**Background**

Banks and public offices want a machine in the lobby that greets visitors, answers questions, reads cards, prints queue slips and walks people to the right counter. The product is a wheeled reception guide robot with a head that turns and nods, two gesturing arms, a chest touch screen and a device panel. The maker is a small assembler of service robots and will build 200 a year.

**Goals**

- Lead visitors at 0.9 m/s over level floors with hollows up to 5 mm.
- Work 8 hours on a charge at an average 77 W, from the house-standard 37 V supply.
- Turn the head 50 degrees each way, nod 10 degrees when facing a visitor, and raise a hand to shoulder height. The arms carry nothing.
- Centre the 15.6 inch touch screen 1.0 to 1.3 m above the floor, for standing and seated users.
- Take ISO 7810 cards and 58 mm paper rolls. Hall staff change the roll behind a lock; one technician changes the battery.

**Constraints**

- Turn on the spot within a 750 mm circle; stand under 1.7 m; weigh under 65 kg.
- Stay standing under 100 N sideways on a hand, or straight back on the screen or the middle of the face.
- Stop before an open stair at full speed, and within 10 mm of touching a person's leg. Trapped hands may feel at most 140 N (ISO/TS 15066).
- Fit the existing dock: two flat contacts at the back, 90 by 14 mm, one above the other at 26 mm pitch, centred 130 mm up; 42 V, 3 A.
- Works cost under 7,000 euro; all tooling for the product under 60,000 euro.
- Two fitters with hand tools assemble each robot. The maker has no moulding or welding shop.

The designer's answer:

**What a leaning visitor asks of the base**

The pushes size this robot, not the driving. I expect 60 kg, or 588 N. A push of 100 N on the face, 1.4 m up, is 140 N m backward. On the screen, 1.15 m up, it is 115 N m. A hand raised to shoulder height takes it 1.2 m up, so 120 N m sideways.

Three wheels would be cheapest. At the brief's limit they could stand on a radius of about 325 mm. Sideways, the edge of that triangle is only 188 mm from the centre: 588 × 0.188 = 111 N m, too little.

I therefore put two driven wheels on the middle line, where the robot turns about its own axis, and four swivel castors at the corners. The castors stand 155 mm to the side and 187 mm fore and aft, and swivel just inside the cover. Alone they would also let the robot tip, so twelve anti-tip feet hang from the chassis edge, 9 mm off the floor. Their soles reach 298 mm behind the axis. Before they touch, the robot leans back over its rear castors by 9 mm in 95, which carries its centre of mass, about 0.43 m up, back by 41 mm. That leaves 588 × (0.298 − 0.041) = 151 N m, enough for the screen, but only 8% over for the face.

The chassis is a 574 mm disc of 6.35 mm steel, about 11.5 kg. In aluminium it would save some 7.5 kg, and the backward resistance would fall to about 130 N m. Here the weight is useful, and the disc alone does not bring enough of it: at 56 kg, with the centre of mass 0.46 m up, the robot would resist with 549 × (0.298 − 0.044) = 139 N m, just short for the face. So a steel ballast plate, 200 by 270 mm and 10 mm thick, 4.2 kg, is screwed under the chassis below the battery.

**Keeping the drive wheels on the floor**

Wheels bolted to the same rigid plate as four castors would hang free over a 5 mm hollow. Each wheel therefore sits on a trailing arm. Its spring gives 4 N/mm × 17.5 mm = 70 N, which the lever of 182 to 130 mm turns into 98 N at the wheel. With the wheel's own weight that makes about 120 N. The wheel can drop 10 mm and rise 6 mm.

Braking at 1.25 m/s² takes 75 N, or 38 N per wheel. On a 70 mm radius that is 2.6 N m, against the hub motor's rated 3 and peak 8. The pivot is low and far ahead, 40 mm up and 130 mm forward, so braking takes only 40/130 of its force off the wheel's load. A geared motor beside each wheel would need room that the battery uses; the hub motor lies inside its 140 mm tyre.

**Seeing stairs and legs**

From 1 m/s the robot stops in 1²/(2 × 1.25) = 0.4 m. Six laser sensors on the deck look down at 20 degrees through the slot between base cover and body, and see the floor about 570 mm or more beyond the castors. Sensors under the chassis edge would see the stair only when the castors were nearly on it.

A lidar looks through the same slot. With anyone near the front or flanks, and always in reverse, the driver holds 0.12 m/s. With 20 ms for the safety controller, the stop takes 0.12 × 0.02 + 0.12²/2.5, about 8 mm. A soft switching edge with 10 mm of give runs round the base.

**A column that carries, shells that cover**

The body could be a self-supporting moulding, but moulds for shells a metre high would consume the tooling budget. Laminated shells need cheap tools and too much handwork. I use vacuum-formed ABS, 4 mm thick on the body and 3 mm on the head. It asks for draft, soft steps and routed openings. The body parts on its middle plane, and its flanks lean in 3 degrees so that both halves draw.

The load goes through four 20 mm slotted aluminium uprights, tied by laser-cut side plates. A welded frame would need a shop that we lack. The face push gives 100 × 1.18 = 118 N m at the deck. Over 110 mm of spacing and two uprights a side, that is 540 N on each M5 end screw.

Most brackets, the forks and the shoulder beam are laser-cut and folded steel; the deck and the column's plates are aluminium. Hidden blocks and strips are printed in PETG, and the visible niche and paper slot in resin, since none of them repays a mould at 200 a year.

**Arms that give way**

An arm weighs under 0.5 kg with its centre about 0.12 m out, so lifting it takes 0.6 N m. A stepper with a 14:1 gearbox gives 3 N m rated and 5 peak, and slips when the hand is pulled with 5/0.272 = 18 N.

A sideways push of 100 N, 240 mm from the shoulder, puts 24 N m on the shaft. A gearbox bearing should not carry that, so a separate 12 mm steel shaft runs in two 6001 bearings. At the outer bearing, where the thread for the arm's M6 screw ends, it sees 24,000/159 = 151 MPa. The motor rides on this shaft and is only kept from turning.

The arm shells are the one place for injection moulds. They need a hub, screw wells and thin even walls, and one pair of moulds serves both sides.

**A neck that a hand may turn**

If the 3 kg head balances 60 mm off its tilt axis, it needs 1.8 N m. The servo alone gives 1.1; through 20 and 50 teeth that makes 2.7 at the head, or 2.5 after losses. The same drive pans it.

A visitor will twist the head, so each large gear drives through friction. A wave spring presses it with 225 N on two faces at a mean radius of 31 mm, and at a friction of 0.22 it slips at 3 N m. A rigid gear would pass that twist to the servo. Four cables go up the 16 mm bore of the pan spindle, which saves a slip ring.

**Leads, building and service**

Most of the converter's power leads climb one side of the column. Cables to the covers, rear shell and printer have loops or folds, so these parts can come away before they are disconnected.

The fitters start with the chassis, castors and suspension, and screw ballast and feet under it. Lid, deck and column follow, then devices, shoulder beam and front shell. Next come the screen, board tray and head, then the rear shell and arms. Battery and base covers go on last.

For a new roll, staff unlock the rear door and draw the printer out 200 mm. For a new battery, the rear base cover and two thumb screws come off and the pack slides out backward.

**Check against the brief**

- Speed: met while nobody is within 0.8 m of the front or flanks, 820 degrees/s on a 140 mm wheel is 1.0 m/s; closer company slows it to 0.12 m/s. That misses the 0.9 for a visitor who walks close beside it, so the buyer has still to say whether all can follow behind. Hollows: met, 10 mm of drop.
- Running time: met by calculation, 37 V × 20.8 Ah / 77 W = 10 hours with a new pack. Worn to 80%, it just lasts the 8 and is due for change.
- Gestures: met with the visitor in front. The head turns 65 degrees each way and nods 15, and the arm rises 95 degrees from plumb. Beyond 20 degrees of pan the nod shrinks, to keep the chin off the screen; beyond 40 there is none. For a visitor at the side the base must therefore turn first, which the controller has to be taught.
- Screen height: met, 1,150 mm.
- Cards and paper: met, with a 54.6 mm slot for the 54 mm card and a 62 mm paper slot.
- Dock: the contacts are at the given places, but the safety edge below them stands 12 mm further out. Whether the dock leaves room for it must be measured before release.
- Roll and battery changes: met by the access described.
- Assembly: planned for hand tools; two fitters have yet to try it on the first robot.
- Turning circle: met, 622 mm at the base and about 642 with the hands raised. Height: met, 1,522 mm, or about 1,527 with the head tipped back.
- Mass: 60 kg estimated with the ballast, and about 1.5 more for the cables, which the sums for the pushes leave out; to be weighed.
- Push on a hand: met. The feet allow 588 × (0.299 − 0.030) = 158 N m, and the near drive wheel's spring takes off some 11, which leaves 147 against 121 at the fingertips.
- Push on the screen: met, 151 N m against 115 at its middle and 127 at its top edge.
- Push on the face: not shown yet. With the ballast I get 151 N m against 140, or 108 N, but from an estimated weight and centre of mass. It takes 140/0.257 = 545 N of weight, so with that centre 0.43 m up the first robot must weigh at least 56 kg. If the measured values give less than 140 N m, it needs more ballast.
- Stairs, the 10 mm stop and trapped hands: to be tested. I estimate at most 65 N between head and screen.
- Cost and tooling: not costed; both must be priced before release. Formed shells, folded sheet, bought drives and shared arm moulds serve both.

The weak spot is a push on the head from other directions. Diagonally forward I estimate only 102 N m, or 73 N at the head, so 100 N from there is missed. Ballast alone for it would bring the robot to 60 × 140/102 = 82 kg, over the limit, so before release castors and feet must stand further out, for which the turning circle leaves (750 − 622)/2 = 64 mm all round. How far, for 100 N on the head from every side within 65 kg, has to be worked out and tried; the wider cover must slope away below the stair sensors' beams, and they lose some of their lead. A chassis disc wider by the full 64 mm adds some 6 kg, which with ballast and cables makes about 68, so it would have to take the ballast's place. None of this is in the model yet: its castors, feet, chassis disc and base cover are still those of the 622 mm base. There is also no holding brake, which confines the robot to level floors.

design.py (build123d, millimetres) builds the pieces and their assembly, and ends with product, the parts list, where each made piece names the folder of its shop programs. Its other words: bodies: what moves as one, the first standing still; joins: how the copies of a body hold; joints: a tree, each at 0 in the pose drawn; stops: copies that meet at the end of a range; couples: gears, screws, belts and cables; rolls: how it runs on the floor; springs: their two ends; cables: drawn only; order: each copy with the way it comes from, and how far; show: about six seconds of the product at work; along: threaded on before the wire is fixed; yearly: how many are made in a year; spec: the ratings, loads, sizes and flows of such a product; drives: what moves each axis; tools: tool points with their payload. Part 1 of 5:

FILE: design.py
"""Lobby reception guide robot: two driven wheels, head pan and tilt, two swinging arms, chest screen and device panel."""

import math
from bisect import bisect
from functools import cache
from itertools import accumulate

from build123d import *


# ---------------------------------------------------------------- Sizes: the outside
WALL = 4  # body and base covers
THIN_WALL = 3  # head, screen housing
ARM_WALL = 2.5
SEAM = 0.25  # each shell stops this short of its parting plane
PANEL_GAP = 1  # round the waist panel and the door
DRAFT = 3

# Base cover and the soft safety edge round its foot: (radius, height, corner radius), from the rim up
BASE_RIM_Z, BASE_TOP_Z = 26, 194
BASE_PROFILE = [(296, BASE_RIM_Z, 0), (287, 172, 20), (270, BASE_TOP_Z, 20)]
EDGE_PROFILE = [(311, BASE_RIM_Z, 2), (309, 54, 24), (295, 72, 1)]
EDGE_LEAD, LEAD_HOLE_D = (75, 50), 6  # angle and height of the rear edge's lead
BASE_SONAR_Z, BASE_SONAR_ANGLES = 93, (-90, -45, -135, 35, 145, 90)  # the three rear pairs
SONAR_D, SONAR_PITCH = 16, 24
BASE_OPENING_D, COVER_SCREW_Z, COVER_SCREW_ANGLE = 502, (100, 155), 2.2  # the cover is two halves that draw off to front and back

# Body: (height, half width, depth from the seam, fullness)
HEM_Z, SHOULDER_TOP_Z, NECK_RIM_Z = 210, 1256, 1258
FRONT_ROWS = [(185, 279, 281, 2), (HEM_Z, 267, 267, 2), (260, 245, 242, 2.1), (330, 217, 212, 2.3), (420, 194, 188, 2.6), (540, 176, 169, 2.9),
              (700, 168, 158, 3.2), (930, 168, 158, 3.2), (1020, 168, 143, 3.2), (1120, 168, 118, 3.2), (1222, 168, 93, 3.2)]
REAR_ROWS = [(185, 279, 281, 2), (HEM_Z, 267, 267, 2), (260, 245, 242, 2.1), (330, 217, 212, 2.3), (420, 194, 188, 2.6), (540, 176, 167, 2.9),
             (700, 168, 154, 3.2), (930, 168, 154, 3.2), (1020, 168, 154, 3.2), (1120, 168, 149, 3.2), (1222, 168, 136, 3.2)]
FLANK_X, SHOULDER_ROUND = FRONT_ROWS[-1][1], 34
NECK_D, NECK_GAP = 78, 2

# Front of the body
PANEL_W, PANEL_Z, PANEL_R = 280, (746, 1044), 42
SCANNER_X, SCANNER_Z = (-112, -12), (917, 1025)
NICHE_X, NICHE_Z = (10, 110), (925, 1025)
WINDOW_R = 3.5
CARD_AT, CARD_MOUTH = (-68, 829), (58, 24)
CARD_LAMP_AT, CARD_LAMP_D = (-68, 848), 8
SLOT_Z, SLOT_W, SLOT_H = 825, 62, 3  # for 58 mm paper
SLOT_WINDOW = (67, 15)
FINGER_AT, FINGER_SIZE = (91, 843), (24, 46)
FINGER_FACE, FINGER_FACE_RISE, FINGER_WELL_D, FINGER_WELL_DROP = (17, 24), 8, 14, 13
JACK_AT, JACK_D = (91, 790), 8
BUTTON_AT, BUTTON_D = (0, 782), 12
PANEL_SCREWS = [(-58, 758), (58, 758), (-126, 893), (126, 893)]
DEPTH_CAMERA_Z, DEPTH_LENSES, DEPTH_LENS_D = 725, (-19, 7, 27), 12
GRILLE_Z, GRILLE_D, GRILLE_PITCH, GRILLE_HOLE = 646, 98, 7, 4
SKIRT_SONAR_AT = (149, 521)
FACET_Z, FACET_W, FACET_R = (236, 446), (318, 192), 35  # bottom and top
FACET_DEPTHS = (-6, -2, 3.5, 5, 5)  # under the front rows, from the hem up
FACET_BEVEL = 30  # a hot sheet does not follow a sharp step
RANGE_SENSOR_Z, RANGE_SENSOR_D = 366, 24
PINHOLE_R, PINHOLE_ANGLES, PINHOLE_D = 25, (90, 210, 330), 4  # round the range sensor
STRIP_Z, STRIP_Y = (400, 910), (-62, -22)
DIFFUSER_T, RIDGE_R, RIDGE_H, RIDGE_RUN_OUT = 2, 19, 6, 25  # the hollow ridge over the LED tape, inside
CHEST_WINDOW, CHEST_WINDOW_Z = (150, 156), 1136

# Back of the body
DOOR_W, DOOR_Z, DOOR_R, DOOR_OPEN = 210, (690, 1070), 20, 120
HINGE_X, HINGE_Z = 94, (750, 980)  # its screws in the door
HINGE, HINGE_KNUCKLE, HINGE_SCREWS = (40, 5), 11, 12.5  # side and thickness of the open hinge
LOCK_AT, LOCK_BARREL, LOCK_PLUG_D, LOCK_SQUARE = (-80, 850), (19, 16, 16), 13, 6  # the barrel's thread, flats and length
LOCK_CAM, LOCK_GRIP, LOCK_HOLE = (35, 16, 2), 16.2, (21, 16.2)
VENT, VENT_PITCH = (110, 5), 11
OUTLET_Z, INLET_Z, VENT_ROWS = 1027, 370, 5
STOP_Z, RESET_Z, MAIN_SWITCH_Z, CHARGE_SOCKET_Z = 1110, 570, 520, 470
STOP_D, RESET_D, MAIN_SWITCH_D, CHARGE_SOCKET_D = 22, 16, 19, 16
SHELL_SCREW_Y, SHELL_SCREW_Z = 11, (238, 940, 1105)
SEAM_STRIP, SEAM_STRIP_Z, SEAM_STRIP_SCREW_Z, SEAM_STRIP_X, TOP_STRIP_X = (36, 5), (252, 589, 926), (450, 710), (100, 241), (55, 125)  # behind the seam of the two shells

# Chest screen
SCREEN_AT, SCREEN_LEAN = (0, -168, 1150), 12  # so far off the chest that the level head passes it by 25 (ISO 13854)
SCREEN_SIZE, SCREEN_DEPTH, SCREEN_R = (381, 249), 28, 8
CHEST_ACTIVE = (344, 194)
BEZEL_T = 2
VESA, VESA_DROP = 100, 12  # VESA 100 mount
SHROUD, SHROUD_DROP, SHROUD_WALL = (152, 163), 2.5, 2.5  # inside, round the chest's window

# Head: (distance from the seam, half width, half height, fullness)
HEAD_Z, HEAD_SEAM_Y, FACE_Y, HEAD_BACK_Y = 1401, -20, -85, 108
HEAD_FRONT_ROWS = [(-14, 174.5, 121.5, 3), (0, 173.5, 120.5, 3), (20, 172, 119, 3), (38, 170, 116.5, 3), (52, 167, 112.5, 3), (61, 162.5, 107.5, 3.1), (64, 159.5, 104.5, 3.1), (65, 156, 101, 3.1)]
HEAD_REAR_ROWS = [(-14, 174.5, 121.5, 3), (0, 173.5, 120.5, 3), (25, 171, 118.5, 3), (55, 165, 114, 2.9), (85, 153, 106, 2.8), (108, 134, 93, 2.8), (122, 112, 77, 2.8), (127, 97, 66, 2.8), (128, 86, 58, 2.8)]
VISOR, VISOR_FULL, VISOR_T = (304, 194), 3.1, 2
TAPE_T, GLASS_GAP = 0.8, 1  # under the glass, and from it to display and lenses
REBATE = VISOR_T + TAPE_T
FACE_ACTIVE, FACE_Z = (217, 136), 1405
FACE_LENS_X, FACE_LENS_Z, FACE_LENS_D = 25, 1320, 8
NECK_SLOT_Y, NECK_SLOT_R = (-46, 56), 9
HEAD_LIP, HEAD_LIP_X = (14, 3.5), 46  # behind the seam of the two shells
MIC_AT_Y, MIC_RING, MIC_HOLE, MIC_SEAL = HEAD_SEAM_Y, 60, 3, (14, 4, 6)

# Arms: (distance from the shoulder axis, half thickness, half depth, fullness)
SHOULDER_Y, SHOULDER_Z, ARM_HANG = 38, 1183, 35
ELBOW, ELBOW_GROOVE = 140, 0.9
ARM_BOW_X, ARM_BOW_Z, ARM_BOW_R = 216, 200, 1200  # the arm's middle is an arc, and its two shells meet on it
ARM_ROWS = [(-48.5, 2.5, 4, 2.2), (-48, 6, 10, 2.4), (-46, 12, 21, 2.5), (-39, 19, 33, 2.6), (-24, 25, 43, 2.6), (0, 28, 46, 2.6), (40, 26, 43, 2.5), (85, 21, 36, 2.4), (115, 19, 32, 2.3),
            (ELBOW, 19, 30, 2.3), (170, 20.5, 31, 2.3), (202, 21.5, 32, 2.3), (235, 19.5, 29, 2.2), (256, 15.5, 22, 2.1), (267, 10, 13, 2), (271, 5, 6, 2), (272, 2.4, 2.8, 2)]
SHOULDER_HOLE_D = 44

# ---------------------------------------------------------------- Sizes: the inside, all
PITCH = {3: 0.5, 4: 0.7, 5: 0.8, 6: 1, 8: 1.25, 10: 1.5}
CLEAR = {3: 3.4, 4: 4.5, 5: 5.5, 6: 6.6, 8: 8.2, 10: 10.5}
SUNK_HEAD = {4: 8.96}
NUTS, LOCK_NUT_H = {4: (7, 3.2), 8: (13, 6.8), 10: (16, 8.4)}, {4: 5, 8: 9.2}  # across flats and height
TAPPING_D, TAPPING_PILOT, ABS_PILOT = 2.9, 2.5, 2.2
INSERT_D, INSERT_L = 5, 6  # heat-set insert M4 for a 5 hole; the knurl that melts into the wall is not drawn
CLINCH_HOLE = 4.2  # self-clinching M3 nuts
LIGHT_SHEET, SHEET, HEAVY_SHEET = 1.52, 2.28, 3.04
BEND_R = {LIGHT_SHEET: 1.6, SHEET: 2.5, HEAVY_SHEET: 3.2}
LEAD_IN, EDGE_BREAK, SLIP = 0.5, 0.3, 0.05
PRESS, SEAT, JOURNAL, RELIEF = 0.01, 0.01, 0.005, 0.2  # bearing seats: N7 in the tilt hubs, H7 in the housings, k5 on the shafts, which are relieved between them
RUBBER_GRIP = 0.4
FORMED_PROUD = 0.1  # small shells are formed a little thick, so that their routed edges clean up
EAR_T, PLUG = 2, (10, 8, 6)  # mounting ears and keyed sockets of the bought units
STANDOFF_H, BOARD_T = 10, 1.6

# Chassis
CHASSIS_D, CHASSIS_Z, CHASSIS_T = 574, 70, 6.35  # its edge backs the cover behind the safety edge
CHASSIS_TOP = CHASSIS_Z + CHASSIS_T
LEAD_NOTCH = (14, 11)  # in its edge, for each safety edge's lead: width and depth
FOOT_PLACES = [(278, 90), (278, 63), (278, 38), (278, 0), (264, -35), (252, -66), (246, -90)]  # anti-tip feet of the left half, radius and angle: one on either side of each castor, the front ones set in behind the bumper
FOOT_LIFT, FOOT_SOLE, FOOT_STEM_D, FOOT_BORE, FOOT_FLOOR = 9, (42, 20), 18, 11, 10  # over the floor, clear of the start of a 5 degree ramp; the sole's diameter and top
BALLAST, BALLAST_SCREWS = (200, 270, 10), (85, 120)  # under the chassis, between the castors; its screws end below the battery's floor
CASTORS = (155, 187)  # they swivel 7 clear of the cover's rim
CASTOR_D, CASTOR_W, CASTOR_TRAIL, CASTOR_HEAD, CASTOR_STEM = 50, 18, 16, 36, (10, 15)
WHEEL_D, WHEEL_W, TRACK = 140, 46, 440  # 5.5 inch hub motor
AXLE_D, AXLE_FLAT, AXLE_L = 16, 6, 35
SWING_X, SWING_W, SWING_R = 176.5, 25, 14  # suspension arm: its middle plane, width and radius at the pivot
PIVOT_Y, PIVOT_Z, PIVOT_D = -130, 40, 10  # low and far ahead, so that braking takes only 0.3 of its force off the wheel's load
SWING_STOP, SWING_HOLE_D, SWING_HOLE_RISE = 33, 14, 0.5  # a second pin, this far behind the pivot, in a wide hole: the wheel can drop 10 and rise 6
BUSH_D, BUSH_L, BUSH_FLANGE = 12, 7, (18, 1)
FORK_PLAY, FORK_EDGE = 0.8, 12  # the arm's end play is more than the bent fork, the arm and both flanges can stray together
FORK_INSIDE = SWING_W + 2 * BUSH_FLANGE[1] + FORK_PLAY
FORK_PINS = (PIVOT_Y, PIVOT_Y + SWING_STOP)
CLAMP_L, CLAMP_SCREW_Y, CLAMP_GAP, JAW_THREAD = 50, 16, 0.4, 16
JAW_Z = WHEEL_D / 2 + AXLE_FLAT - CLAMP_GAP
TAIL_Y, TAIL_Z = 66, (PIVOT_Z - SWING_R, 34)
SPRING_Y, SPRING_D, SPRING_WIRE, SPRING_COILS, SPRING_FREE = 52, 25, 2.2, 5, 53.5
SPRING_FITTED = CHASSIS_Z - TAIL_Z[1]
GUIDE_D, GUIDE_L = 20, 6
BATTERY, BATTERY_PLAY, STRAP_W, STRAP_SCREWS, FOAM_T, FOAM_FITTED = (190, 150, 72), 0.5, 60, (111, 18), 10, 6.7
BATTERY_STOP, STOP_SCREWS, BATTERY_DATA_X = (160, 34, 20), (70, 97), 30
LIDAR_Y, LIDAR_Z, LIDAR_BODY, LIDAR_HEAD_D, LIDAR_HEAD_H, LIDAR_SCREWS, LIDAR_FEET = -220, 139.5, (60, 60, 50), 56, 25, 20, (52, 20)  # scans the middle of the slot under the hem
LIDAR_SOCKETS = [(x, LIDAR_BODY[1] / 2, 18) for x in (0, 16)]  # data, and the protective field's output
CLIFF_INNER, CLIFF_OUTER, CLIFF_DIP = (105, 168), (150, 140), 20  # from the deck through that slot into the castors' and the wheels' tracks, 570 and more beyond the castors
CLIFF_SENSOR, CLIFF_BRACKET, CLIFF_RISE, CLIFF_SCREWS, CLIFF_NOTCH = (12, 30), (30, 24, 26), 14, (10, -15), (14, 24)
TERMINAL, TERMINAL_TUBE = (18, 8, 1.6), (4.2, 7)
DOCK_Z, DOCK_BLOCK, DOCK_STRIP, DOCK_PITCH = 130, (100, 52, 8), (90, 14), 26
DOCK_SPACER, DOCK_WASHER = (8, 4.3, 10), (12, 4.3, 1)  # outside, bore, length
DOCK_SEAT = DOCK_SPACER[2] - WALL - 2 * SLIP
DOCK_RECEIVER, DOCK_RECEIVER_ANGLES = (12, 20), (76, 104)
COVER_POST_D, COVER_POST_AT, POST_THREAD = 16, (135, 145), 14
LID_D, LID_TOP = 516, BASE_TOP_Z - WALL - 0.5
COVER_BLOCK_X, COVER_BLOCK_W, COVER_BLOCK_SCREW = 253, 40, (263, 11)
DECK_POST_D, DECK_POST_X, DECK_POST_Y = 20, 110, (-95, 125)
DECK_D, DECK_Z, DECK_T = 500, 212, 4.76
DECK_TOP = DECK_Z + DECK_T
DUCT_Y, DUCT_D, DUCT_Z, DUCT_SCREW_X = 165, 56, 186, 36
HEM_BLOCK_X, HEM_BLOCK_W, HEM_SCREW = 216, 40, (226, 11)
POWER_BOARD, POWER_BOARD_Y, MOTION_BOARD, MOTION_BOARD_Z, BOARD_INSET = (150, 100), 25, (130, 90), 722, 5
POWER_PLUGS = {"wheels": (-48, 38), "battery": (-20, 38), "switch": (8, 38), "dock": (33, 38), "socket": (53, 38), "converter": (-62, 8), "contactor": (-20, 8),
               "reset": (64, 20), "stop": (64, 8), "guard": (64, -4), "coil": (-11, -8), "status": (-38, -10), "motion": (62, -22)}
MOTION_PLUGS = {name: (x, y) for y, row in {
    37: {"left motor": -46, "left home": -31, "servos": -16, "left fan": -2, "right fan": 9, "right home": 22, "right motor": 38},
    -37: {"wheels": -47, "sensors": -33, "computer": -18, "range": -4, "drives": 14, "logic": 33, "lamp": 45},
    -14: {"left sonar": -58, "right sonar": 58}, 1: {"left tape": -58, "right tape": 58}, 14: {"button": 58}}.items() for name, x in row.items()}

# Column
PROFILE, PROFILE_CORE, SLOT_LIP = 20, 4.2, 1.8  # 20 x 20 profile, slot 5
PROFILE_SLOT = [(0, 2.5), (SLOT_LIP, 2.5), (SLOT_LIP, 5.5), (3.3, 5.5), (6.3, 2.6)]  # (depth, half width)
UPRIGHT_X, UPRIGHT_Y, BEAM_Z = 120, (-35, 75), 1215
COLUMN_X, COLUMN_Y = UPRIGHT_X + PROFILE / 2, (UPRIGHT_Y[0] - PROFILE / 2, UPRIGHT_Y[1] + PROFILE / 2)
SIDE_Z, SIDE_SCREW_Z, SIDE_BAYS = (262, 1130), (280, 695, 1110), range(280, 931, 162)
PLATE_X, TAB, TAB_Z, TAB_PLAY = COLUMN_X + 6, (4, 12), (900, 1125), 0.3  # the side plates stand on the deck, and carrier, tray and screen bracket hang on their tabs
SEAM_BLOCK, SEAM_BLOCK_SCREW_Y = (36, 24), 10
CARRIER_Z, CARRIER_SCREW_Z = (760, 1035), (785, 1020)
TRAY_Z, TRAY_SCREW_Z, ROLL_HATCH, CABLE_WINDOW = (540, 1010), (555, 995), ((-56, 46), (783, 888)), ((-104, 70), (896, 916))
TIE_SLOT, TIE_X, TIE_Z = (4, 8), (93, 103), (680, 935)
FAN, FAN_T, FAN_SCREWS, FAN_X = 60, 15, 50, 35
BRACKET_W, BRACKET_H, BRACKET_Z, BRACKET_SCREW_Z = 130, 128, (1075, 1190), (1090, 1175)
CHEST_PANEL, SCREEN_CABLE_HOLE = (362, 222), 36
BEAM_X, BEAM_LOW, BEAM_BACK = 137, 1148, 96
BEAM_TOP = BEAM_Z + HEAVY_SHEET
LEAD_HOLE_X = 75

# Behind the waist panel: size, and the spacing of the tapped holes in the back
PRINTER, PRINTER_Z, PRINTER_SCREW_Y = (72, 100, 60), 799, (-100, -60)
ROLL, ROLL_CORE, ROLL_AT = (80, 58), 12, (5, 44)
PRINTER_SOCKETS = [(-42, ROLL_AT[0] + 10, z) for z in (28, 46)]
SLIDE, SLIDE_T, SLIDE_Y, SLIDE_SCREW_Y = (35, 200, 12.7), 1, -12, (-25, 65)  # the printer draws out through the door by the slide's length
SHELF_W, SHELF_TOP, SHELF_SCREWS = 44, PRINTER_Z - SLIDE[2], (12, 773)
CARD_READER, CARD_SCREWS, CARD_REACH = (62, 30, 86), (24, 9), 114
SCANNER, SCANNER_SCREWS, SCANNER_LENS = (85, 90, 70), (32, 35), (10, 32)  # the lens: its diameter, and its height over the middle
HOOD_BACK_Y = -108
NICHE_BACK_Y, NICHE_SLOPE, NICHE_WALL, GLUE_RIM = -85, 25, 2.5, 6
PIN_PAD, PIN_PAD_Y, PIN_PAD_SCREW = (76, 52, 8), -116, 30
INSERT_PLATE, INSERT_BACK_Y, NFC, NFC_Z = ((-36, 36), (808, 908)), -149, (60, 40, 5), 885
MOUNT, MOUNT_BACK_Y = ((-66, 66), (588, 768)), -142
SPEAKER, SPEAKER_CUT, SPEAKER_SCREWS = 102, 93, 81.5
DEPTH_CAMERA, DEPTH_CAMERA_SCREW = (90, 25, 22), 51
CLEAT_H, CLEAT_T = 24, 10
LED_TAPE = (10, 2, 470)

# Shoulder, as distances from the body's centre plane
SHOULDER_BEARING = (12, 17.1, 28, 8)  # 6001: bore, inner ring, outside, width
SHOULDER_HOUSING, SHOULDER_HOUSING_D, SHOULDER_FLANGE_D, SHOULDER_PCD = (113, 143), 36, 58, 50
SHAFT_END, SHAFT_FLANGE, SHAFT_FLANGE_D, SHAFT_NECK_D, SHAFT_COLLAR_D = 103, (150, 155), 40, 16, 26
DOWEL_R, DOWEL_D, DOWEL_L, DOWEL_END = 12.5, 5, 18, 162  # they end inside the rear shell's wall, which draws off past them
STOP_FINGER, HOUSING_SCREW_ANGLES = (10, 29), (-170, -10, 90)  # the first two screws' heads stop the finger, 3 degrees beyond the range
SET_SCREW, SET_SCREW_AT, ARM_SCREW_AT, ARM_PLUG_D, HOME_SWITCH_L = 5, 107.5, 210, 11, 30
MOTOR_FACE, MOTOR_PILOT, MOTOR_PCD, MOTOR_SHAFT = 95, 22, 28, (8, 20)
MOTOR, GEARBOX, MOTOR_RATIO = (42, 40), (36, 35), 14  # NEMA 17: width and length, gearbox: diameter and length
MOTOR_BRACKET_D, MOTOR_BRACKET_FORK = 40, (22, 8, 3)  # a torque arm; its fork's width, its length beyond the anchor, and the play behind it
GROMMET = (12, 8, 3, 16, 2)  # hole, bore, groove, flange and its thickness
ANCHOR_L, ANCHOR_HEAD = 20, (14, 2.7)
SHAFT_BORE, SHAFT_THREAD, ARM_POST_D, ARM_POST_END, ARM_RECESS_D = 14, 14, 16, 14, 16.5
ARM_HUB_FILLET = 1.5  # where the hub meets the inner shell's wall; one wall more on the hollow side
ARM_JOINT = 0.1  # the two shells are cemented all round, so that they bear a side push as one tube
ARM_PLUG_X, ARM_BOSSES, BOSS_D, WELL_D, RIB = 224, {55: 220, 170: 224, 235: 223}, 6, 6.5, 1.5  # each boss: its station and its tip

# Neck
MODULE, GEAR_TEETH, PINION_TEETH, GEAR_W, BACKLASH = 1.5, 50, 20, 10, 0.15
GEAR_BORE, HUB_BORE, HUB_PCD, PINION_BORE, PINION_PCD = 55, 36, 46, 6, 14
CLUTCH_D, CLUTCH_FLANGE, CLUTCH_PLAY, SHIM_T = 68, 2.5, 0.2, 1  # each large gear is a slip clutch: 225 N on its two faces carry 3 N m
WAVE_SPRING, WAVES, WAVE_FREE, WAVE_FITTED, WAVE_PRESS = (66, 56, 0.76), 4, 4.3, 2.8, 0.15  # 150 N/mm
CLUTCH_H = GEAR_W + SHIM_T + WAVE_FITTED + CLUTCH_FLANGE
GEAR_CENTRES = MODULE * (GEAR_TEETH + PINION_TEETH) / 2
SERVO, SERVO_END, SERVO_EARS, SERVO_RISE = (40, 20, 38), 10, (24, 5), 13  # output this far from the case's end, and this far over the ears
PAN_BEARING = (25, 28.8, 37, 7)  # 6805
PAN_HOUSING_Z, PAN_HOUSING_D, PAN_FLANGE_D, PAN_SCREW_R, PAN_SCREW_ANGLES = (1182, 1218), 45, 62, 27, (-7, 50, 130, -173)  # the first and last screw's heads are the stops
SPINDLE_BORE, SPINDLE_SPIGOT, SPIGOT_H, YOKE_PCD, YOKE_THREAD, YOKE_Z, YOKE_INSIDE = 16, 20, 2.5, 28, 11, 1300, 36
PAN_GEAR_Z, SPINDLE_FLANGE_T = BEAM_Z + SERVO_RISE, 5.5
TILT_Z, TILT_BEARING, HUB_FLANGE = 1348, (8, 12.5, 22, 7), (60, 5)  # 608
TILT_STOP_R, TILT_STOP_D, TILT_STOP_ANGLE = 38, 12, 17
SHIELD_R, SHIELD_RIM, SHIELD_ANGLES, SHIELD_STEM, SHIELD_SCREW_X = 73, 15, (-52, 62), 42, 27  # about the tilt axis, from plumb
CHEEK_X = YOKE_INSIDE + SERVO_RISE + GEAR_W
FACE_PLATE_Y, FACE_DISPLAY, FACE_CAMERA, FACE_CAMERA_SCREW, FACE_CAMERA_PLUG_X = -69, (229, 149), (128, 12), 45, -58
MIC_SHELF_Z, MIC_ARRAY, MIC_SCREW = 1504, (74, 8), 25
FACE_SHELL_SCREWS, DISPLAY_SCREW_X, FRONT_FLANGE_SCREWS, REAR_FLANGE_SCREWS = (130, 30), 102, (74, 38), (44, 25)
FACE_BLOCK = (22, 80)

# It lets the head nod fully up to 20 degrees of pan, and ever less up to 40, beyond which the head stays level or looks up: so 25 stay free over the screen
PAN_RANGE, TILT_RANGE, ARM_BACK, ARM_FORWARD = 65, 15, 20 + ARM_HANG, 60

# ---------------------------------------------------------------- Modelling aids
BELOW = (Align.CENTER, Align.CENTER, Align.MAX)
ABOVE = (Align.CENTER, Align.CENTER, Align.MIN)
FRONT_VIEW = Plane.XZ  # sketch x is x, sketch y is the height, the normal points forward
SIDES = (1, -1)
sin, cos, tan = (lambda degrees, f=f: f(math.radians(degrees)) for f in (math.sin, math.cos, math.tan))


def polar(radius, angle):
    return radius * cos(angle), radius * sin(angle)


def corners(x, y, centre=(0, 0)):
    return [(centre[0] + i * x, centre[1] + j * y) for i in SIDES for j in SIDES]


def bolt_circle(diameter):
    return [polar(diameter / 2, angle) for angle in (45, 135, 225, 315)]


def mid(pair):
    return (pair[0] + pair[1]) / 2


def span(pair):
    return pair[1] - pair[0]


def grown(pair, by):
    return pair[0] - by, pair[1] + by


def block(x, y, z):
    """A box between three pairs of limits."""
    return Solid.make_box(span(x), span(y), span(z), Plane((x[0], y[0], z[0])))


def about(centre, size):
    return [(c - s / 2, c + s / 2) for c, s in zip(centre, size)]


def outline(*points, ease=fillet):
    """A polygon through (x, y) or (x, y, radius of that corner)."""
    with BuildSketch(mode=Mode.PRIVATE) as shape:
        Polygon(*(p[:2] for p in points), align=None)
        for x, y, size in (p for p in points if len(p) > 2):
            ease(shape.vertices().sort_by_distance((x, y, 0))[0], size)
    face = shape.sketch.face()
    return face if face.normal_at().Z > 0 else -face


def turned(*points):
    """A solid of revolution about z through (radius, z) or (radius, z, chamfer)."""
    return Solid.revolve(Plane.XZ * outline(*points, ease=chamfer), 360, Axis.Z)


def bent(t, *points):
    """The section of a bent sheet: one face runs through points, and the metal lies to its left."""
    points = [Vector(*p) for p in points]
    lefts = [(b - a).normalized().rotate(Axis.Z, 90) for a, b in zip(points, points[1:])]
    near, far = [], []
    for p, before, after in zip(points, [lefts[0], *lefts], [*lefts, lefts[-1]]):
        q, turn = p + (before + after) * t / (1 + before.dot(after)), before.cross(after).Z
        radii = [(BEND_R[t] + t * (turn * way > 0),) if abs(turn) > 1e-6 else () for way in SIDES]
        near.append((p.X, p.Y, *radii[0]))
        far.append((q.X, q.Y, *radii[1]))
    return outline(*near, *reversed(far))


def holes(places, diameter, plane=Plane.XY, depth=None):
    """Drills for plain holes at places on a plane: right through, or to a depth under it."""
    return [plane * Pos(x, y, -(depth or 2000)) * Solid.make_cylinder(diameter / 2, depth or 4000) for x, y in places]


def tapped(places, size, depth, plane=Plane.XY):
    """Blind threads at places on a plane, with the tap drill's run-out under them."""
    core, end = (size - PITCH[size]) / 2, depth + 2 * PITCH[size]
    hole = turned((0, 0), (size / 2, 0), (size / 2, -depth), (core, -depth), (core, -end), (0, -end - core * tan(31)))
    return [plane * Pos(x, y) * hole for x, y in places]


def facing(origin, normal, x=None):
    """A plane by its normal; unless x is given, its y points up."""
    return Plane(origin, x or (Vector(0, 0, 1).cross(Vector(normal)) if abs(Vector(normal).normalized().Z) < 0.99 else (1, 0, 0)), normal)


def oval_radius(angle, fullness, open_below=False):
    """Radius of the unit superellipse; open below, its flanks run straight on."""
    return (abs(cos(angle)) ** fullness + (max(sin(angle), 0) if open_below else abs(sin(angle))) ** fullness) ** (-1 / fullness)


def oval(width, height, fullness):
    points = [(width / 2 * oval_radius(a, fullness) * cos(a), height / 2 * oval_radius(a, fullness) * sin(a)) for a in range(0, 360, 10)]
    return Face(Wire([Edge.make_spline([Vector(*p) for p in points], periodic=True)]))


def solve(value, wanted, low, high):
    """Where a function that rises from low to high has the wanted value."""
    for _ in range(40):
        low, high = ((low + high) / 2, high) if value((low + high) / 2) < wanted else (low, (low + high) / 2)
    return low


class Skin:
    """A smooth outer surface through rows (station along z, half size in x, half size in y, fullness) in a plane's axes; middle gives its x along z.
    It is lofted through sections a step apart, which crowd toward its end. A half skin lies on the +y side, and its flanks and top lean in from the seam by the draft."""

    def __init__(self, rows, plane, step, crowd=0, half=False, middle=lambda z: 0):
        self.rows, self.plane, self.crowd, self.half, self.middle = rows, plane, crowd, half, middle
        steps = [math.hypot(b[0] - a[0], b[1] - a[1], 0 if half else b[2] - a[2]) for a, b in zip(self.rows, self.rows[1:])]
        rates = [[(v - u) / h for u, v in zip(a, b)] for a, b, h in zip(self.rows, self.rows[1:], steps)]
        self.slopes = [rates[0], *([2 * p * q / (p + q) if p * q > 0 else 0 for p, q in zip(a, b)] for a, b in zip(rates, rates[1:])), rates[-1]]
        self.runs = [0, *accumulate(steps)]
        self.count = round(self.runs[-1] / step)

    def row(self, run):
        k = min(max(bisect(self.runs, run) - 1, 0), len(self.runs) - 2)
        h = self.runs[k + 1] - self.runs[k]
        t = (run - self.runs[k]) / h
        return [(1 + 2 * t) * (1 - t) ** 2 * a + t * (1 - t) ** 2 * h * p + t * t * (3 - 2 * t) * b + t * t * (t - 1) * h * q
                for a, b, p, q in zip(self.rows[k], self.rows[k + 1], self.slopes[k], self.slopes[k + 1])]

    def point(self, run, angle):
        z, a, b, fullness = self.row(run)
        r = oval_radius(angle, fullness, self.half)
        x, y = r * cos(angle), r * sin(angle)
        return Vector(self.middle(z) + x * (a - self.half * tan(DRAFT) * b * y * (1 - y)), b * y, z)

    def normal(self, run, angle):
        return (self.point(run, angle + 0.1) - self.point(run, angle - 0.1)).cross(self.point(run + 0.1, angle) - self.point(run - 0.1, angle)).normalized()

    def run_at(self, station):
        return solve(lambda r: self.row(r)[0], station, 0, self.runs[-1])

    def seat(self, station, x=None, y=None, side=1):
        """The tangent plane at a station and a given x, or a given y on one side; its normal points out, its x runs round the section."""
        run = self.run_at(station)
        angle = solve(lambda a: self.point(run, a).X, x, 180, 0) if y is None else solve(lambda a: self.point(run, a).Y, y, 90 - side * 99, 90)
        along = self.point(run, angle - 0.1) - self.point(run, angle + 0.1)
        return Plane(self.plane.location * Plane(self.point(run, angle), along, self.normal(run, angle)).location)

    def section(self, run, inset, flat=True):
        angles = range(-10, 191, 10) if self.half else range(0, 360, 15)
        points = [self.point(run, a) - self.normal(run, a) * inset for a in angles]
        if flat:
            level = sum(p.Z for p in points) / len(points)
            points = [Vector(p.X, p.Y, level) for p in points]
        drop = self.half * tan(DRAFT) * max(0, 1 - (SHOULDER_TOP_Z - self.row(run)[0]) / (2 * SHOULDER_ROUND)) ** 2
        points = [self.plane.from_local_coords(p - Vector(0, 0, drop * p.Y)) for p in points]
        curve = Edge.make_spline(points, periodic=not self.half, parameters=list(range(len(points) + (not self.half))))
        return Wire([curve, Edge.make_line(points[-1], points[0])] if self.half else [curve])

    @cache
    def solid(self, inset=0):
        """All that lies deeper than inset under the surface."""
        parts = [k / self.count for k in range(self.count + 1)]
        return Solid.make_loft([self.section(self.runs[-1] * (part + self.crowd * part * (1 - part)), inset, part in (0, 1)) for part in parts])


def with_shoulders(rows):
    """The body's rows, rounded over to the flat top."""
    (z0, _, b0, _), (z, a, b, fullness) = rows[-2:]
    rise = SHOULDER_TOP_Z - z
    return rows + [(z + rise * sin(t), a - SHOULDER_ROUND * (1 - cos(t)), b + (b - b0) / (z - z0) * rise * sin(t) - 0.8 * SHOULDER_ROUND * (1 - cos(t)), fullness) for t in (20, 40, 60, 75, 90)]


FRONT = Skin(with_shoulders(FRONT_ROWS), Plane((0, 0, 0), (-1, 0, 0), (0, 0, 1)), step=13, crowd=0.8, half=True)
FACET_FLOOR = Skin([(z, a - d, b - d, n) for (z, a, b, n), d in zip(FRONT_ROWS[1:], FACET_DEPTHS)], FRONT.plane, step=16, half=True)
REAR = Skin(with_shoulders(REAR_ROWS), Plane.XY, step=13, crowd=0.8, half=True)
HEAD_FRONT = Skin(HEAD_FRONT_ROWS, Plane((0, HEAD_SEAM_Y, HEAD_Z), (1, 0, 0), (0, -1, 0)), step=4, crowd=0.6)
HEAD_REAR = Skin(HEAD_REAR_ROWS, Plane((0, HEAD_SEAM_Y, HEAD_Z), (1, 0, 0), (0, 1, 0)), step=9, crowd=0.4)
ARM = Skin(ARM_ROWS, Plane.XY, step=7, middle=lambda z: ARM_BOW_X - ARM_BOW_R + math.sqrt(ARM_BOW_R ** 2 - (z - ARM_BOW_Z) ** 2))


def on_front(x, z):
    return FRONT.seat(z, x=-x)


def on_rear(x, z):
    return REAR.seat(z, x=x)


def on_flank(side, y, z):
    return FRONT.seat(z, y=-y, side=-side) if y < 0 else REAR.seat(z, y=y, side=side)


def ring_seats(on, x, z, radius):
    """Where a flange of that radius bears on the outside of a curved wall, and its nut on the inside."""
    seat = on(x, z)
    rim = [seat.from_local_coords(polar(radius, angle)) for angle in range(0, 360, 45)]
    heights = [0, *(seat.to_local_coords(on(p.X, p.Z).origin).Z for p in rim)]
    return seat.offset(max(heights)), flipped(seat.offset(min(heights) - WALL))


def flipped(plane):
    return Plane(plane.origin, plane.x_dir, -plane.z_dir)


UP, DOWN, FORWARD, BACK = (0, 0, 1), (0, 0, -1), (0, -1, 0), (0, 1, 0)
SCREEN = Plane(Location(SCREEN_AT, (90 - SCREEN_LEAN, 0, 0)))
SHOULDERS = [facing((0, SHOULDER_Y, SHOULDER_Z), (side, 0, 0)) for side in SIDES]
TILT_AXES = [facing((0, 0, TILT_Z), (side, 0, 0)) for side in SIDES]
CARRIER = facing((0, COLUMN_Y[0] - SHEET, 0), FORWARD)
TRAY = facing((0, COLUMN_Y[1] + HEAVY_SHEET, 0), BACK)
ON_CHASSIS, ON_DECK, ON_BEAM = (Plane.XY.offset(z) for z in (CHASSIS_TOP, DECK_TOP, BEAM_TOP))
UNDER_LID = flipped(Plane.XY.offset(LID_TOP - LIGHT_SHEET))
COVER_POSTS = corners(*COVER_POST_AT)
DECK_POSTS = [(side * DECK_POST_X, y) for side in SIDES for y in DECK_POST_Y]
UPRIGHTS = [(side * UPRIGHT_X, y) for side in SIDES for y in UPRIGHT_Y]


# ---------------------------------------------------------------- Covers
def window(x, z, radius=WINDOW_R):
    """A rounded opening between two pairs of limits, seen from the front."""
    with BuildSketch(mode=Mode.PRIVATE) as opening:
        with Locations((mid(x), mid(z))):
            RectangleRounded(span(x), span(z), radius)
    return opening.sketch


def through(shapes, depth):
    """Prisms from the seam plane through outlines seen from the front; a negative depth reaches back."""
    return [Solid.extrude(FRONT_VIEW * face, (0, -depth, 0)) for shape in shapes for face in shape.faces()]


def bores(seats, depth=12):
    """Drills for (seat, diameter), reaching to both sides of each seat."""
    return [seat.offset(-depth) * Rot(Z=37) * Solid.make_cylinder(d / 2, 2 * depth) for seat, d in seats]


def pair(seat):
    """The two transducers of a sonar."""
    return [Plane(seat.origin + seat.x_dir * side * SONAR_PITCH / 2, seat.x_dir, seat.z_dir) for side in SIDES]


def base_radius(z):
    """Of the base cover's straight wall."""
    (r0, z0, _), (r1, z1, _) = BASE_PROFILE[:2]
    return r0 + (r1 - r0) * (z - z0) / (z1 - z0)


def base_form(inset=0, foot=0):
    """The base cover's shape, solid, down to the height foot."""
    right = [(base_radius(-30), -30), *(p[:2] for p in BASE_PROFILE[1:])]
    with BuildPart() as form:
        with BuildSketch(Plane.XZ) as section:
            Polygon(*right, *((-r, z) for r, z in reversed(right)), align=None)
            for _, z, radius in BASE_PROFILE[1:]:
                fillet(section.vertices().filter_by_position(Axis.Y, z - 0.01, z + 0.01), radius)
            if inset:
                offset(amount=-inset)
            with Locations((0, foot)):
                Rectangle(2 * base_radius(foot), 2 * BASE_TOP_Z, align=Align.MIN, mode=Mode.INTERSECT)
        revolve(axis=Axis.Z)
    return form.part


def on_base(angle, z):
    return Plane((*polar(base_radius(z), angle), z), (*polar(1, angle + 90), 0), (*polar(1, angle), base_radius(0) - base_radius(1)))


def dock_screw_seats():
    seat = on_base(90, DOCK_Z)
    return [seat.shift_origin(seat.from_local_coords((0, side * DOCK_PITCH / 2))) for side in SIDES]


def cover_screw_seats(way):
    """The front half's (way -1) or the rear half's, beside the seam."""
    return [on_base(way * angle, z) for angle in (COVER_SCREW_ANGLE, 180 - COVER_SCREW_ANGLE) for z in COVER_SCREW_Z]


def edge_lead_seat(way):
    return on_base(EDGE_LEAD[0] + 90 * (way - 1), EDGE_LEAD[1])


def dock_receiver_seats():
    return [on_base(angle, DOCK_Z) for angle in DOCK_RECEIVER_ANGLES]


def base_wall_holes(way):
    cans = [can for angle in BASE_SONAR_ANGLES if angle * way > 0 for can in pair(on_base(angle, BASE_SONAR_Z))]
    dock = [*((seat, DOCK_SPACER[0] + 0.2) for seat in dock_screw_seats()), *((seat, DOCK_RECEIVER[0] + 0.5) for seat in dock_receiver_seats())]
    return [*((can, SONAR_D + 0.5) for can in cans), *((seat, CLEAR[4]) for seat in cover_screw_seats(way)), (edge_lead_seat(way), LEAD_HOLE_D), *dock * (way > 0)]


def base_half(way):
    with BuildPart() as cover:
        add(base_form(0, BASE_RIM_Z))
        add(base_form(WALL), mode=Mode.SUBTRACT)
        add(holes([(0, 0)], BASE_OPENING_D), mode=Mode.SUBTRACT)
        split(bisect_by=facing((0, way * SEAM, 0), (0, way, 0)))
        add(bores(base_wall_holes(way)), mode=Mode.SUBTRACT)
    return cover.part


def make_base_front_cover():
    return base_half(-1)


def make_base_rear_cover():
    return base_half(1)


@cache
def make_safety_edge():
    """Round the foot of each half of the base cover: it switches at a touch, and gives 10 more."""
    top = EDGE_PROFILE[-1][1]
    with BuildPart() as edge:
        with BuildSketch(Plane.XZ):
            add(outline((base_radius(BASE_RIM_Z), BASE_RIM_Z), *EDGE_PROFILE, (base_radius(top), top)))
        revolve(axis=Axis.Z)
        split(bisect_by=facing((0, SEAM, 0), BACK))
    return edge.part


def neck_stub(inset, top):
    """The upstand round the neck: a flared foot and a short tube."""
    radius, flare = NECK_D / 2 + NECK_GAP + WALL - inset, 1
    foot = SHOULDER_TOP_Z - inset * (math.sqrt(2) - 1)
    with BuildPart() as stub:
        with BuildSketch(Plane.XZ):
            Polygon((0, foot - 5), (radius + flare + 5, foot - 5), (radius, foot + flare), (radius, top), (0, top), align=None)
        revolve(axis=Axis.Z)
    return stub.part


def facet_recess(inset):
    """The shallow facet over the hem: its bevelled edge follows the skirt, and its floor runs out at the bottom."""
    (low, high), (wide, narrow) = FACET_Z, FACET_W
    edge = outline((-wide / 2, low, FACET_R), (wide / 2, low, FACET_R), (narrow / 2, high, FACET_R), (-narrow / 2, high, FACET_R)).wire()
    rings = [[], []]
    for k in range(72):
        p, along = edge.position_at(k / 72), edge.tangent_at(k / 72)
        seat = on_front(p.X, p.Y)
        inward = (on_front(p.X - along.Y, p.Y + along.X).origin - seat.origin).normalized()
        for ring, depth in zip(rings, (-1.5, max(FACET_DEPTHS) + 2)):
            ring.append(seat.origin - seat.z_dir * (depth + inset) + inward * (depth / tan(FACET_BEVEL) - inset * tan(FACET_BEVEL / 2)))
    rings = [[Vector(p.X, -300, p.Z) for p in rings[0]], *rings, [Vector(p.X, -100, p.Z) for p in rings[1]]]
    cutter = Solid.make_loft([Wire([Edge.make_spline(ring, periodic=True, parameters=list(range(73)))]) for ring in rings], ruled=True)
    return cutter.cut(FACET_FLOOR.solid(inset))


def front_form(inset=0, top=NECK_RIM_Z):
    with BuildPart() as form:
        add(FRONT.solid(inset))
        add(neck_stub(inset, top))
        add(facet_recess(inset), mode=Mode.SUBTRACT)
    return form.part


def rear_form(inset=0, top=NECK_RIM_Z):
    with BuildPart() as form:
        add(REAR.solid(inset))
        add(neck_stub(inset, top))
    return form.part


def panel_outline(gap=0):
    return window((-PANEL_W / 2 - gap, PANEL_W / 2 + gap), (PANEL_Z[0] - gap, PANEL_Z[1] + gap), PANEL_R + gap)


def door_outline(gap=0):
    return window((-DOOR_W / 2 - gap, DOOR_W / 2 + gap), (DOOR_Z[0] - gap, DOOR_Z[1] + gap), DOOR_R + gap)


def chest_window():
    return window(*about((0, CHEST_WINDOW_Z), CHEST_WINDOW), 10)


def vents(z):
    with BuildSketch(mode=Mode.PRIVATE) as slots:
        with Locations((0, z)):
            with GridLocations(0, VENT_PITCH, 1, VENT_ROWS):
                SlotOverall(*VENT)
    return slots.sketch


def grille_holes():
    steps = range(-GRILLE_D // GRILLE_PITCH, GRILLE_D // GRILLE_PITCH)
    return [(i * GRILLE_PITCH, GRILLE_Z + j * GRILLE_PITCH) for j in steps for i in steps if math.hypot(i, j) * GRILLE_PITCH <= (GRILLE_D - GRILLE_HOLE) / 2 + 1]


def front_face_holes():
    """(x, z, diameter), straight in from the front."""
    pinholes = [polar(PINHOLE_R, angle) for angle in PINHOLE_ANGLES]
    return [*((*p, GRILLE_HOLE) for p in grille_holes()), *((x, RANGE_SENSOR_Z + z, PINHOLE_D) for x, z in pinholes), *((x, DEPTH_CAMERA_Z, DEPTH_LENS_D + 0.5) for x in DEPTH_LENSES)]


def shell_screw_seats(way):
    """The front shell's (way -1) or the rear shell's: at the hem, then along the straight flank."""
    hem, *upper = SHELL_SCREW_Z
    return [*(on_flank(side, way * SHELL_SCREW_Y, hem) for side in SIDES),
            *(facing((side * (FLANK_X - SHELL_SCREW_Y * tan(DRAFT) + SLIP), way * SHELL_SCREW_Y, z), (side, way * tan(DRAFT), 0)) for z in upper for side in SIDES)]


def skirt_sonar_seats():
    return [on_front(side * SKIRT_SONAR_AT[0], SKIRT_SONAR_AT[1]) for side in SIDES]


def strip_screw_seats():
    """The rear shell's, into the seam strips."""
    return [on_flank(side, SHELL_SCREW_Y, z) for z in SEAM_STRIP_SCREW_Z for side in SIDES]


def tape_lead_seats():
    return [on_flank(side, mid(STRIP_Y), mid(STRIP_Z) - LED_TAPE[2] / 2 + LEAD_HOLE_D) for side in SIDES]


def front_wall_holes():
    return [*((can, SONAR_D + 0.5) for seat in skirt_sonar_seats() for can in pair(seat)), (FACET_FLOOR.seat(RANGE_SENSOR_Z, x=0), RANGE_SENSOR_D + 0.5),
            *((seat, LEAD_HOLE_D) for seat in tape_lead_seats()), *((seat, CLEAR[4]) for seat in shell_screw_seats(-1))]


def make_front_shell():
    with BuildPart() as shell:
        add(front_form())
        add(block((-300, 300), (-300, -SEAM), (HEM_Z, NECK_RIM_Z + 1)), mode=Mode.INTERSECT)
        add(front_form(WALL, NECK_RIM_Z + 5), mode=Mode.SUBTRACT)
        add(through([panel_outline(PANEL_GAP), chest_window()], 200), mode=Mode.SUBTRACT)
        add([Solid.make_cylinder(d / 2, 100, Plane((x, -130, z), z_dir=(0, -1, 0))) for x, z, d in front_face_holes()], mode=Mode.SUBTRACT)
        add(bores(front_wall_holes()), mode=Mode.SUBTRACT)
    return shell.part


def hinge_leaves(z):
    """The planes of a hinge's leaf on the door and of that on the shell; each lies on the curved wall at its screws."""
    door = on_rear(HINGE_X, z)
    knuckle = door.from_local_coords((HINGE_SCREWS, 0, HINGE_KNUCKLE / 2))
    shell = on_rear(solve(lambda x: -on_rear(x, z).to_local_coords(knuckle).Z, -HINGE_KNUCKLE / 2, DOOR_W / 2, DOOR_W / 2 + HINGE[0]), z)
    return [Plane(knuckle + door.z_dir * FORMED_PROUD - seat.z_dir * HINGE_KNUCKLE / 2, seat.x_dir, seat.z_dir) for seat in (door, shell)]


DOOR_LEAVES, SHELL_LEAVES = zip(*map(hinge_leaves, HINGE_Z))


def hinge_screw_seats(side):
    """On the door (side -1) or the shell."""
    return [Plane(leaf.location * Pos(side * HINGE_SCREWS, k * HINGE_SCREWS)) for leaf in (SHELL_LEAVES if side > 0 else DOOR_LEAVES) for k in SIDES]


REAR_CONTROLS = ((STOP_Z, STOP_D), (RESET_Z, RESET_D), (MAIN_SWITCH_Z, MAIN_SWITCH_D), (CHARGE_SOCKET_Z, CHARGE_SOCKET_D))


def rear_wall_holes():
    return [*((on_rear(0, z), d + 0.5) for z, d in REAR_CONTROLS), *((seat, CLEAR[4]) for seat in shell_screw_seats(1) + strip_screw_seats() + hinge_screw_seats(1))]


def make_rear_shell():
    with BuildPart() as shell:
        add(rear_form())
        add(block((-300, 300), (SEAM, 300), (HEM_Z, NECK_RIM_Z + 1)), mode=Mode.INTERSECT)
        add(rear_form(WALL, NECK_RIM_Z + 5), mode=Mode.SUBTRACT)
        add(through([door_outline(PANEL_GAP), vents(INLET_Z)], -250), mode=Mode.SUBTRACT)
        add(bores([*rear_wall_holes(), *((axis.offset(FLANK_X), SHOULDER_HOLE_D) for axis in SHOULDERS)], 16), mode=Mode.SUBTRACT)
    return shell.part


def panel_windows():
    return [window(SCANNER_X, SCANNER_Z), window(NICHE_X, NICHE_Z), window(*about(CARD_AT, [s + 2 for s in CARD_MOUTH]), CARD_MOUTH[1] / 2 + 0.5),
            window(*about((0, SLOT_Z), SLOT_WINDOW)), window(*about(FINGER_AT, [s + 0.2 for s in FINGER_SIZE]))]


def panel_holes():
    return [(on_front(*CARD_LAMP_AT), CARD_LAMP_D - 1.8), (on_front(*JACK_AT), JACK_D + 0.2), (on_front(*BUTTON_AT), BUTTON_D + 0.2), *((on_front(*p), CLEAR[3]) for p in PANEL_SCREWS)]


def make_waist_panel():
    with BuildPart() as panel:
        add(through([panel_outline()], 200))
        add(FRONT.solid(), mode=Mode.INTERSECT)
        add(FRONT.solid(WALL), mode=Mode.SUBTRACT)
        add(through(panel_windows(), 200), mode=Mode.SUBTRACT)
        add(bores(panel_holes()), mode=Mode.SUBTRACT)
    return panel.part


def lock_hole():
    """Its flats keep the lock's barrel from turning."""
    return window(*about(LOCK_AT, LOCK_HOLE), 5.5)

def make_service_door():
    with BuildPart() as door:
        add(through([door_outline()], -200))
        add(REAR.solid(), mode=Mode.INTERSECT)
        add(REAR.solid(WALL), mode=Mode.SUBTRACT)
        add(through([vents(OUTLET_Z), lock_hole()], -200), mode=Mode.SUBTRACT)
        add(bores((seat, CLEAR[4]) for seat in hinge_screw_seats(-1)), mode=Mode.SUBTRACT)
    return door.part


@cache
def strip_ridge(grow=0):
    """A round ridge along the left flank, which runs out into it at both ends."""
    sections = []
    for z in range(STRIP_Z[0] - 5, STRIP_Z[1] + 6, 10):
        seat, full = on_flank(1, mid(STRIP_Y), z), min(1, (span(STRIP_Z) / 2 - abs(z - mid(STRIP_Z)) - GLUE_RIM) / RIDGE_RUN_OUT)
        inward = -Vector(seat.z_dir.X, seat.z_dir.Y).normalized()
        sections.append(Wire.make_circle(RIDGE_R + grow, Plane(seat.origin + inward * (RIDGE_R - RIDGE_H * full * (2 - full)), inward, UP)))
    return Solid.make_loft(sections)


@cache
def make_left_diffuser():
    """Opal; it stands off the LED tape, so that it glows evenly, and is glued by its rim."""
    with BuildPart() as diffuser:
        add(block((100, 300), STRIP_Y, STRIP_Z))
        add(FRONT.solid(-DIFFUSER_T).fuse(strip_ridge(DIFFUSER_T)), mode=Mode.INTERSECT)
        add(FRONT.solid(), mode=Mode.SUBTRACT)
        add(strip_ridge(), mode=Mode.SUBTRACT)
    return diffuser.part


def make_right_diffuser():
    with BuildPart() as diffuser:
        add(make_left_diffuser())
        mirror(about=Plane.YZ, mode=Mode.REPLACE)
    return diffuser.part


def face_form(inset=0):
    """The head's front, with the bevelled rebate for the visor."""
    grow = inset * (math.sqrt(2) - 1)
    with BuildPart() as form:
        add(HEAD_FRONT.solid(inset))
        for y, more in ((FACE_Y + REBATE + inset, 0.5 + grow), (FACE_Y - 1 + inset, 1.5 + REBATE + grow)):
            with BuildSketch(Plane((0, y, HEAD_Z), (1, 0, 0), (0, -1, 0))):
                add(oval(VISOR[0] + 2 * more, VISOR[1] + 2 * more, VISOR_FULL))
        loft(mode=Mode.SUBTRACT)
    return form.part


def neck_slot():
    return window(grown((0, 0), NECK_D / 2 + NECK_GAP), NECK_SLOT_Y, NECK_SLOT_R)


def face_windows():
    return [window(*about((0, FACE_Z), [s + 2 for s in FACE_DISPLAY])), window(*about((0, FACE_LENS_Z), (2 * FACE_LENS_X + 14, 11)), 5)]


def microphone_places():
    return [(x, MIC_AT_Y + y) for x, y in bolt_circle(MIC_RING)]


def microphone_ports(way):
    """In the crown of the front shell (way -1) or the rear one."""
    return [(Plane((x, y, HEAD_Z + HEAD_REAR_ROWS[2][2])), MIC_HOLE) for x, y in microphone_places() if (y - HEAD_SEAM_Y) * way > 0]


def make_head_front_shell():
    with BuildPart() as shell:
        add(face_form())
        split(bisect_by=Plane.XZ.offset(SEAM - HEAD_SEAM_Y))
        add(face_form(THIN_WALL), mode=Mode.SUBTRACT)
        add(through(face_windows(), 100), mode=Mode.SUBTRACT)
        with BuildSketch(Plane.XY.offset(NECK_RIM_Z)):
            add(neck_slot())
        extrude(amount=50, mode=Mode.SUBTRACT)
        add(bores(microphone_ports(-1)), mode=Mode.SUBTRACT)
    return shell.part


def make_head_rear_shell():
    with BuildPart() as shell:
        add(HEAD_REAR.solid())
        split(bisect_by=Plane.XZ.offset(-SEAM - HEAD_SEAM_Y), keep=Keep.BOTTOM)
        add(HEAD_REAR.solid(THIN_WALL), mode=Mode.SUBTRACT)
        with BuildSketch(Plane.XY.offset(NECK_RIM_Z)):
            add(neck_slot())
        extrude(amount=50, mode=Mode.SUBTRACT)
        add(bores(head_rear_holes()), mode=Mode.SUBTRACT)
    return shell.part


def head_rear_holes():
    return [*microphone_ports(1), *((Plane((x, HEAD_BACK_Y, z), z_dir=(0, 1, 0)), CLEAR[3]) for x, z in corners(*REAR_FLANGE_SCREWS, (0, HEAD_Z)))]


@cache
def make_head_lip():
    """Glued into each side of the front shell's rim; the rear shell slides over it."""
    wide, t = HEAD_LIP
    with BuildPart() as lip:
        add(block((HEAD_LIP_X, 200), (HEAD_SEAM_Y, HEAD_SEAM_Y + wide / 2), grown((HEAD_Z, HEAD_Z), 150)))
        add(HEAD_REAR.solid(THIN_WALL + SLIP), mode=Mode.INTERSECT)
        add(HEAD_REAR.solid(THIN_WALL + t), mode=Mode.SUBTRACT)
        mirror(about=Plane.XZ.offset(-HEAD_SEAM_Y))
    return lip.part


def make_visor():
    """One clear pane over border, display and lenses."""
    with BuildPart() as glass:
        with BuildSketch():
            add(oval(*VISOR, VISOR_FULL))
        extrude(amount=VISOR_T)
    return glass.part


def make_visor_tape():
    """Black and sticky on both sides: it holds the glass, seals the face all round, and hides the display's frame."""
    with BuildPart() as tape:
        with BuildSketch():
            add(oval(*VISOR, VISOR_FULL))
            with Locations((0, FACE_Z - HEAD_Z)):
                Rectangle(FACE_ACTIVE[0] + 1, FACE_ACTIVE[1] + 1, mode=Mode.SUBTRACT)
            with Locations(*((side * FACE_LENS_X, FACE_LENS_Z - HEAD_Z) for side in SIDES)):
                Circle(FACE_LENS_D / 2 + 0.25, mode=Mode.SUBTRACT)
        extrude(amount=TAPE_T)
    return tape.part


def housing_form(inset=0, front=0):
    """The screen housing's shape, solid; z = 0 is the glass, and it tapers toward the back."""
    with BuildPart() as form:
        with BuildSketch(Plane.XY.offset(front)):
            RectangleRounded(*(s - 2 * inset + 2 * front * tan(DRAFT) for s in SCREEN_SIZE), SCREEN_R - inset + front * tan(DRAFT))
        extrude(amount=inset - front - SCREEN_DEPTH, taper=DRAFT)
        fillet(form.faces().sort_by(Axis.Z)[0].edges(), SCREEN_R - 2 - inset)
    return form.part


def housing_holes():
    return [*((x, y - VESA_DROP, CLEAR[4]) for x, y in corners(VESA / 2, VESA / 2)), (0, -VESA_DROP, SCREEN_CABLE_HOLE)]


def make_screen_housing():
    with BuildPart() as housing:
        add(housing_form())
        add(housing_form(THIN_WALL, 1), mode=Mode.SUBTRACT)
        for x, y, d in housing_holes():
            with Locations((x, y)):
                Hole(d / 2)
    return housing.part


def make_screen_shroud():
    """Glued to the housing's back, it covers the bracket and keeps fingers out of the chest's window."""
    with BuildPart() as shroud:
        with BuildSketch(Plane.XY.offset(-SCREEN_DEPTH)):
            with Locations((0, -SHROUD_DROP)):
                RectangleRounded(*(s + 2 * SHROUD_WALL for s in SHROUD), 10 + SHROUD_WALL)
                RectangleRounded(*SHROUD, 10, mode=Mode.SUBTRACT)
        extrude(amount=-50)
        add(SCREEN.location.inverse() * FRONT.solid(-PANEL_GAP), mode=Mode.SUBTRACT)
    return shroud.part


def make_screen_bezel():
    with BuildPart() as bezel:
        with BuildSketch():
            RectangleRounded(*(s - 2 * THIN_WALL - 1 for s in SCREEN_SIZE), SCREEN_R - THIN_WALL - 0.5)
            Rectangle(*(s + 1 for s in CHEST_ACTIVE), mode=Mode.SUBTRACT)
        extrude(amount=BEZEL_T)
    return bezel.part


# ---------------------------------------------------------------- Standard parts
def with_socket(body, key, top):
    """A screw, less the hexagon for its key."""
    with BuildPart() as screw:
        add(body)
        with BuildSketch(Plane.XY.offset(top)):
            RegularPolygon(key / 2, 6, major_radius=False)
        extrude(amount=-0.55 * key, mode=Mode.SUBTRACT)
    return screw.part


def shank(d, length):
    return (0, -length), (d / 2, -length, d / 10)


@cache
def cap_screw(d, length):  # ISO 4762
    head, key = {3: (5.5, 2.5), 4: (7, 3), 5: (8.5, 4), 6: (10, 5), 8: (13, 6)}[d]
    return with_socket(turned(*shank(d, length), (d / 2, 0), (head / 2, 0), (head / 2, d, d / 10), (0, d)), key, d)


@cache
def button_screw(d, length):  # ISO 7380
    head, high, key = {3: (5.7, 1.65, 2), 4: (7.6, 2.2, 2.5), 5: (9.5, 2.75, 3)}[d]
    section = outline(*(p[:2] for p in shank(d, length)), (d / 2, 0), (head / 2, 0), (head / 2, high, 0.85 * high), (0, high))
    return with_socket(Solid.revolve(Plane.XZ * section, 360, Axis.Z), key, high)


@cache
def sunk_screw(d, length):  # ISO 10642
    return with_socket(turned(*shank(d, length), (d / 2, (d - SUNK_HEAD[d]) / 2), (SUNK_HEAD[d] / 2, 0), (0, 0)), 2.5, 0)


@cache
def set_screw(d, length):  # ISO 4026
    return with_socket(turned(*shank(d, length), (d / 2, 0), (0, 0)), d / 2, 0)


@cache
def tapping_screw(length):
    with BuildPart() as screw:
        add(turned((0, -length), (0.3, -length), (TAPPING_D / 2, 2.3 - length), (TAPPING_D / 2, 0), (2.75, 0), (2.75, 2.4, 1), (0, 2.4)))
        with BuildSketch(Plane.XY.offset(2.4)):
            Rectangle(3, 0.7)
            Rectangle(0.7, 3)
        extrude(amount=-1.4, mode=Mode.SUBTRACT)
    return screw.part


@cache
def thumb_screw(d, length):  # DIN 464
    with BuildPart() as screw:
        add(turned(*shank(d, length), (d / 2, 0), (d, 0), (d, 1.5 * d), (2 * d, 1.5 * d, 0.5), (2 * d, 2.3 * d, 0.5), (0, 2.3 * d)))
        with Locations((0, 0, 1.9 * d)):
            with PolarLocations(2 * d, 36):
                Box(0.6, 0.6, d, rotation=(0, 0, 45), mode=Mode.SUBTRACT)  # knurl
    return screw.part


@cache
def nut(d, flats, high):
    with BuildPart() as hexagon:
        with BuildSketch():
            RegularPolygon(flats / 2, 6, major_radius=False)
            Circle(d / 2, mode=Mode.SUBTRACT)
        extrude(amount=high)
        add(turned((0, 0), (flats / 2, 0), (flats * 0.6, flats / 17), (flats * 0.6, high - flats / 17), (flats / 2, high), (0, high)), mode=Mode.INTERSECT)
    return hexagon.part


@cache
def lock_nut(d, flats, high, overall):  # ISO 10511
    with BuildPart() as locking:
        add(nut(d, flats, high))
        add(turned((d / 2, high), (0.47 * flats, high), (0.47 * flats, overall, flats / 14), (d / 2, overall)))
    return locking.part


@cache
def sleeve(outside, inside, length, start=0):
    """Inserts, spacers, washers, seals, the paper roll, and the room that a coil spring takes."""
    return turned((inside / 2, start), (outside / 2, start), (outside / 2, start + length), (inside / 2, start + length))
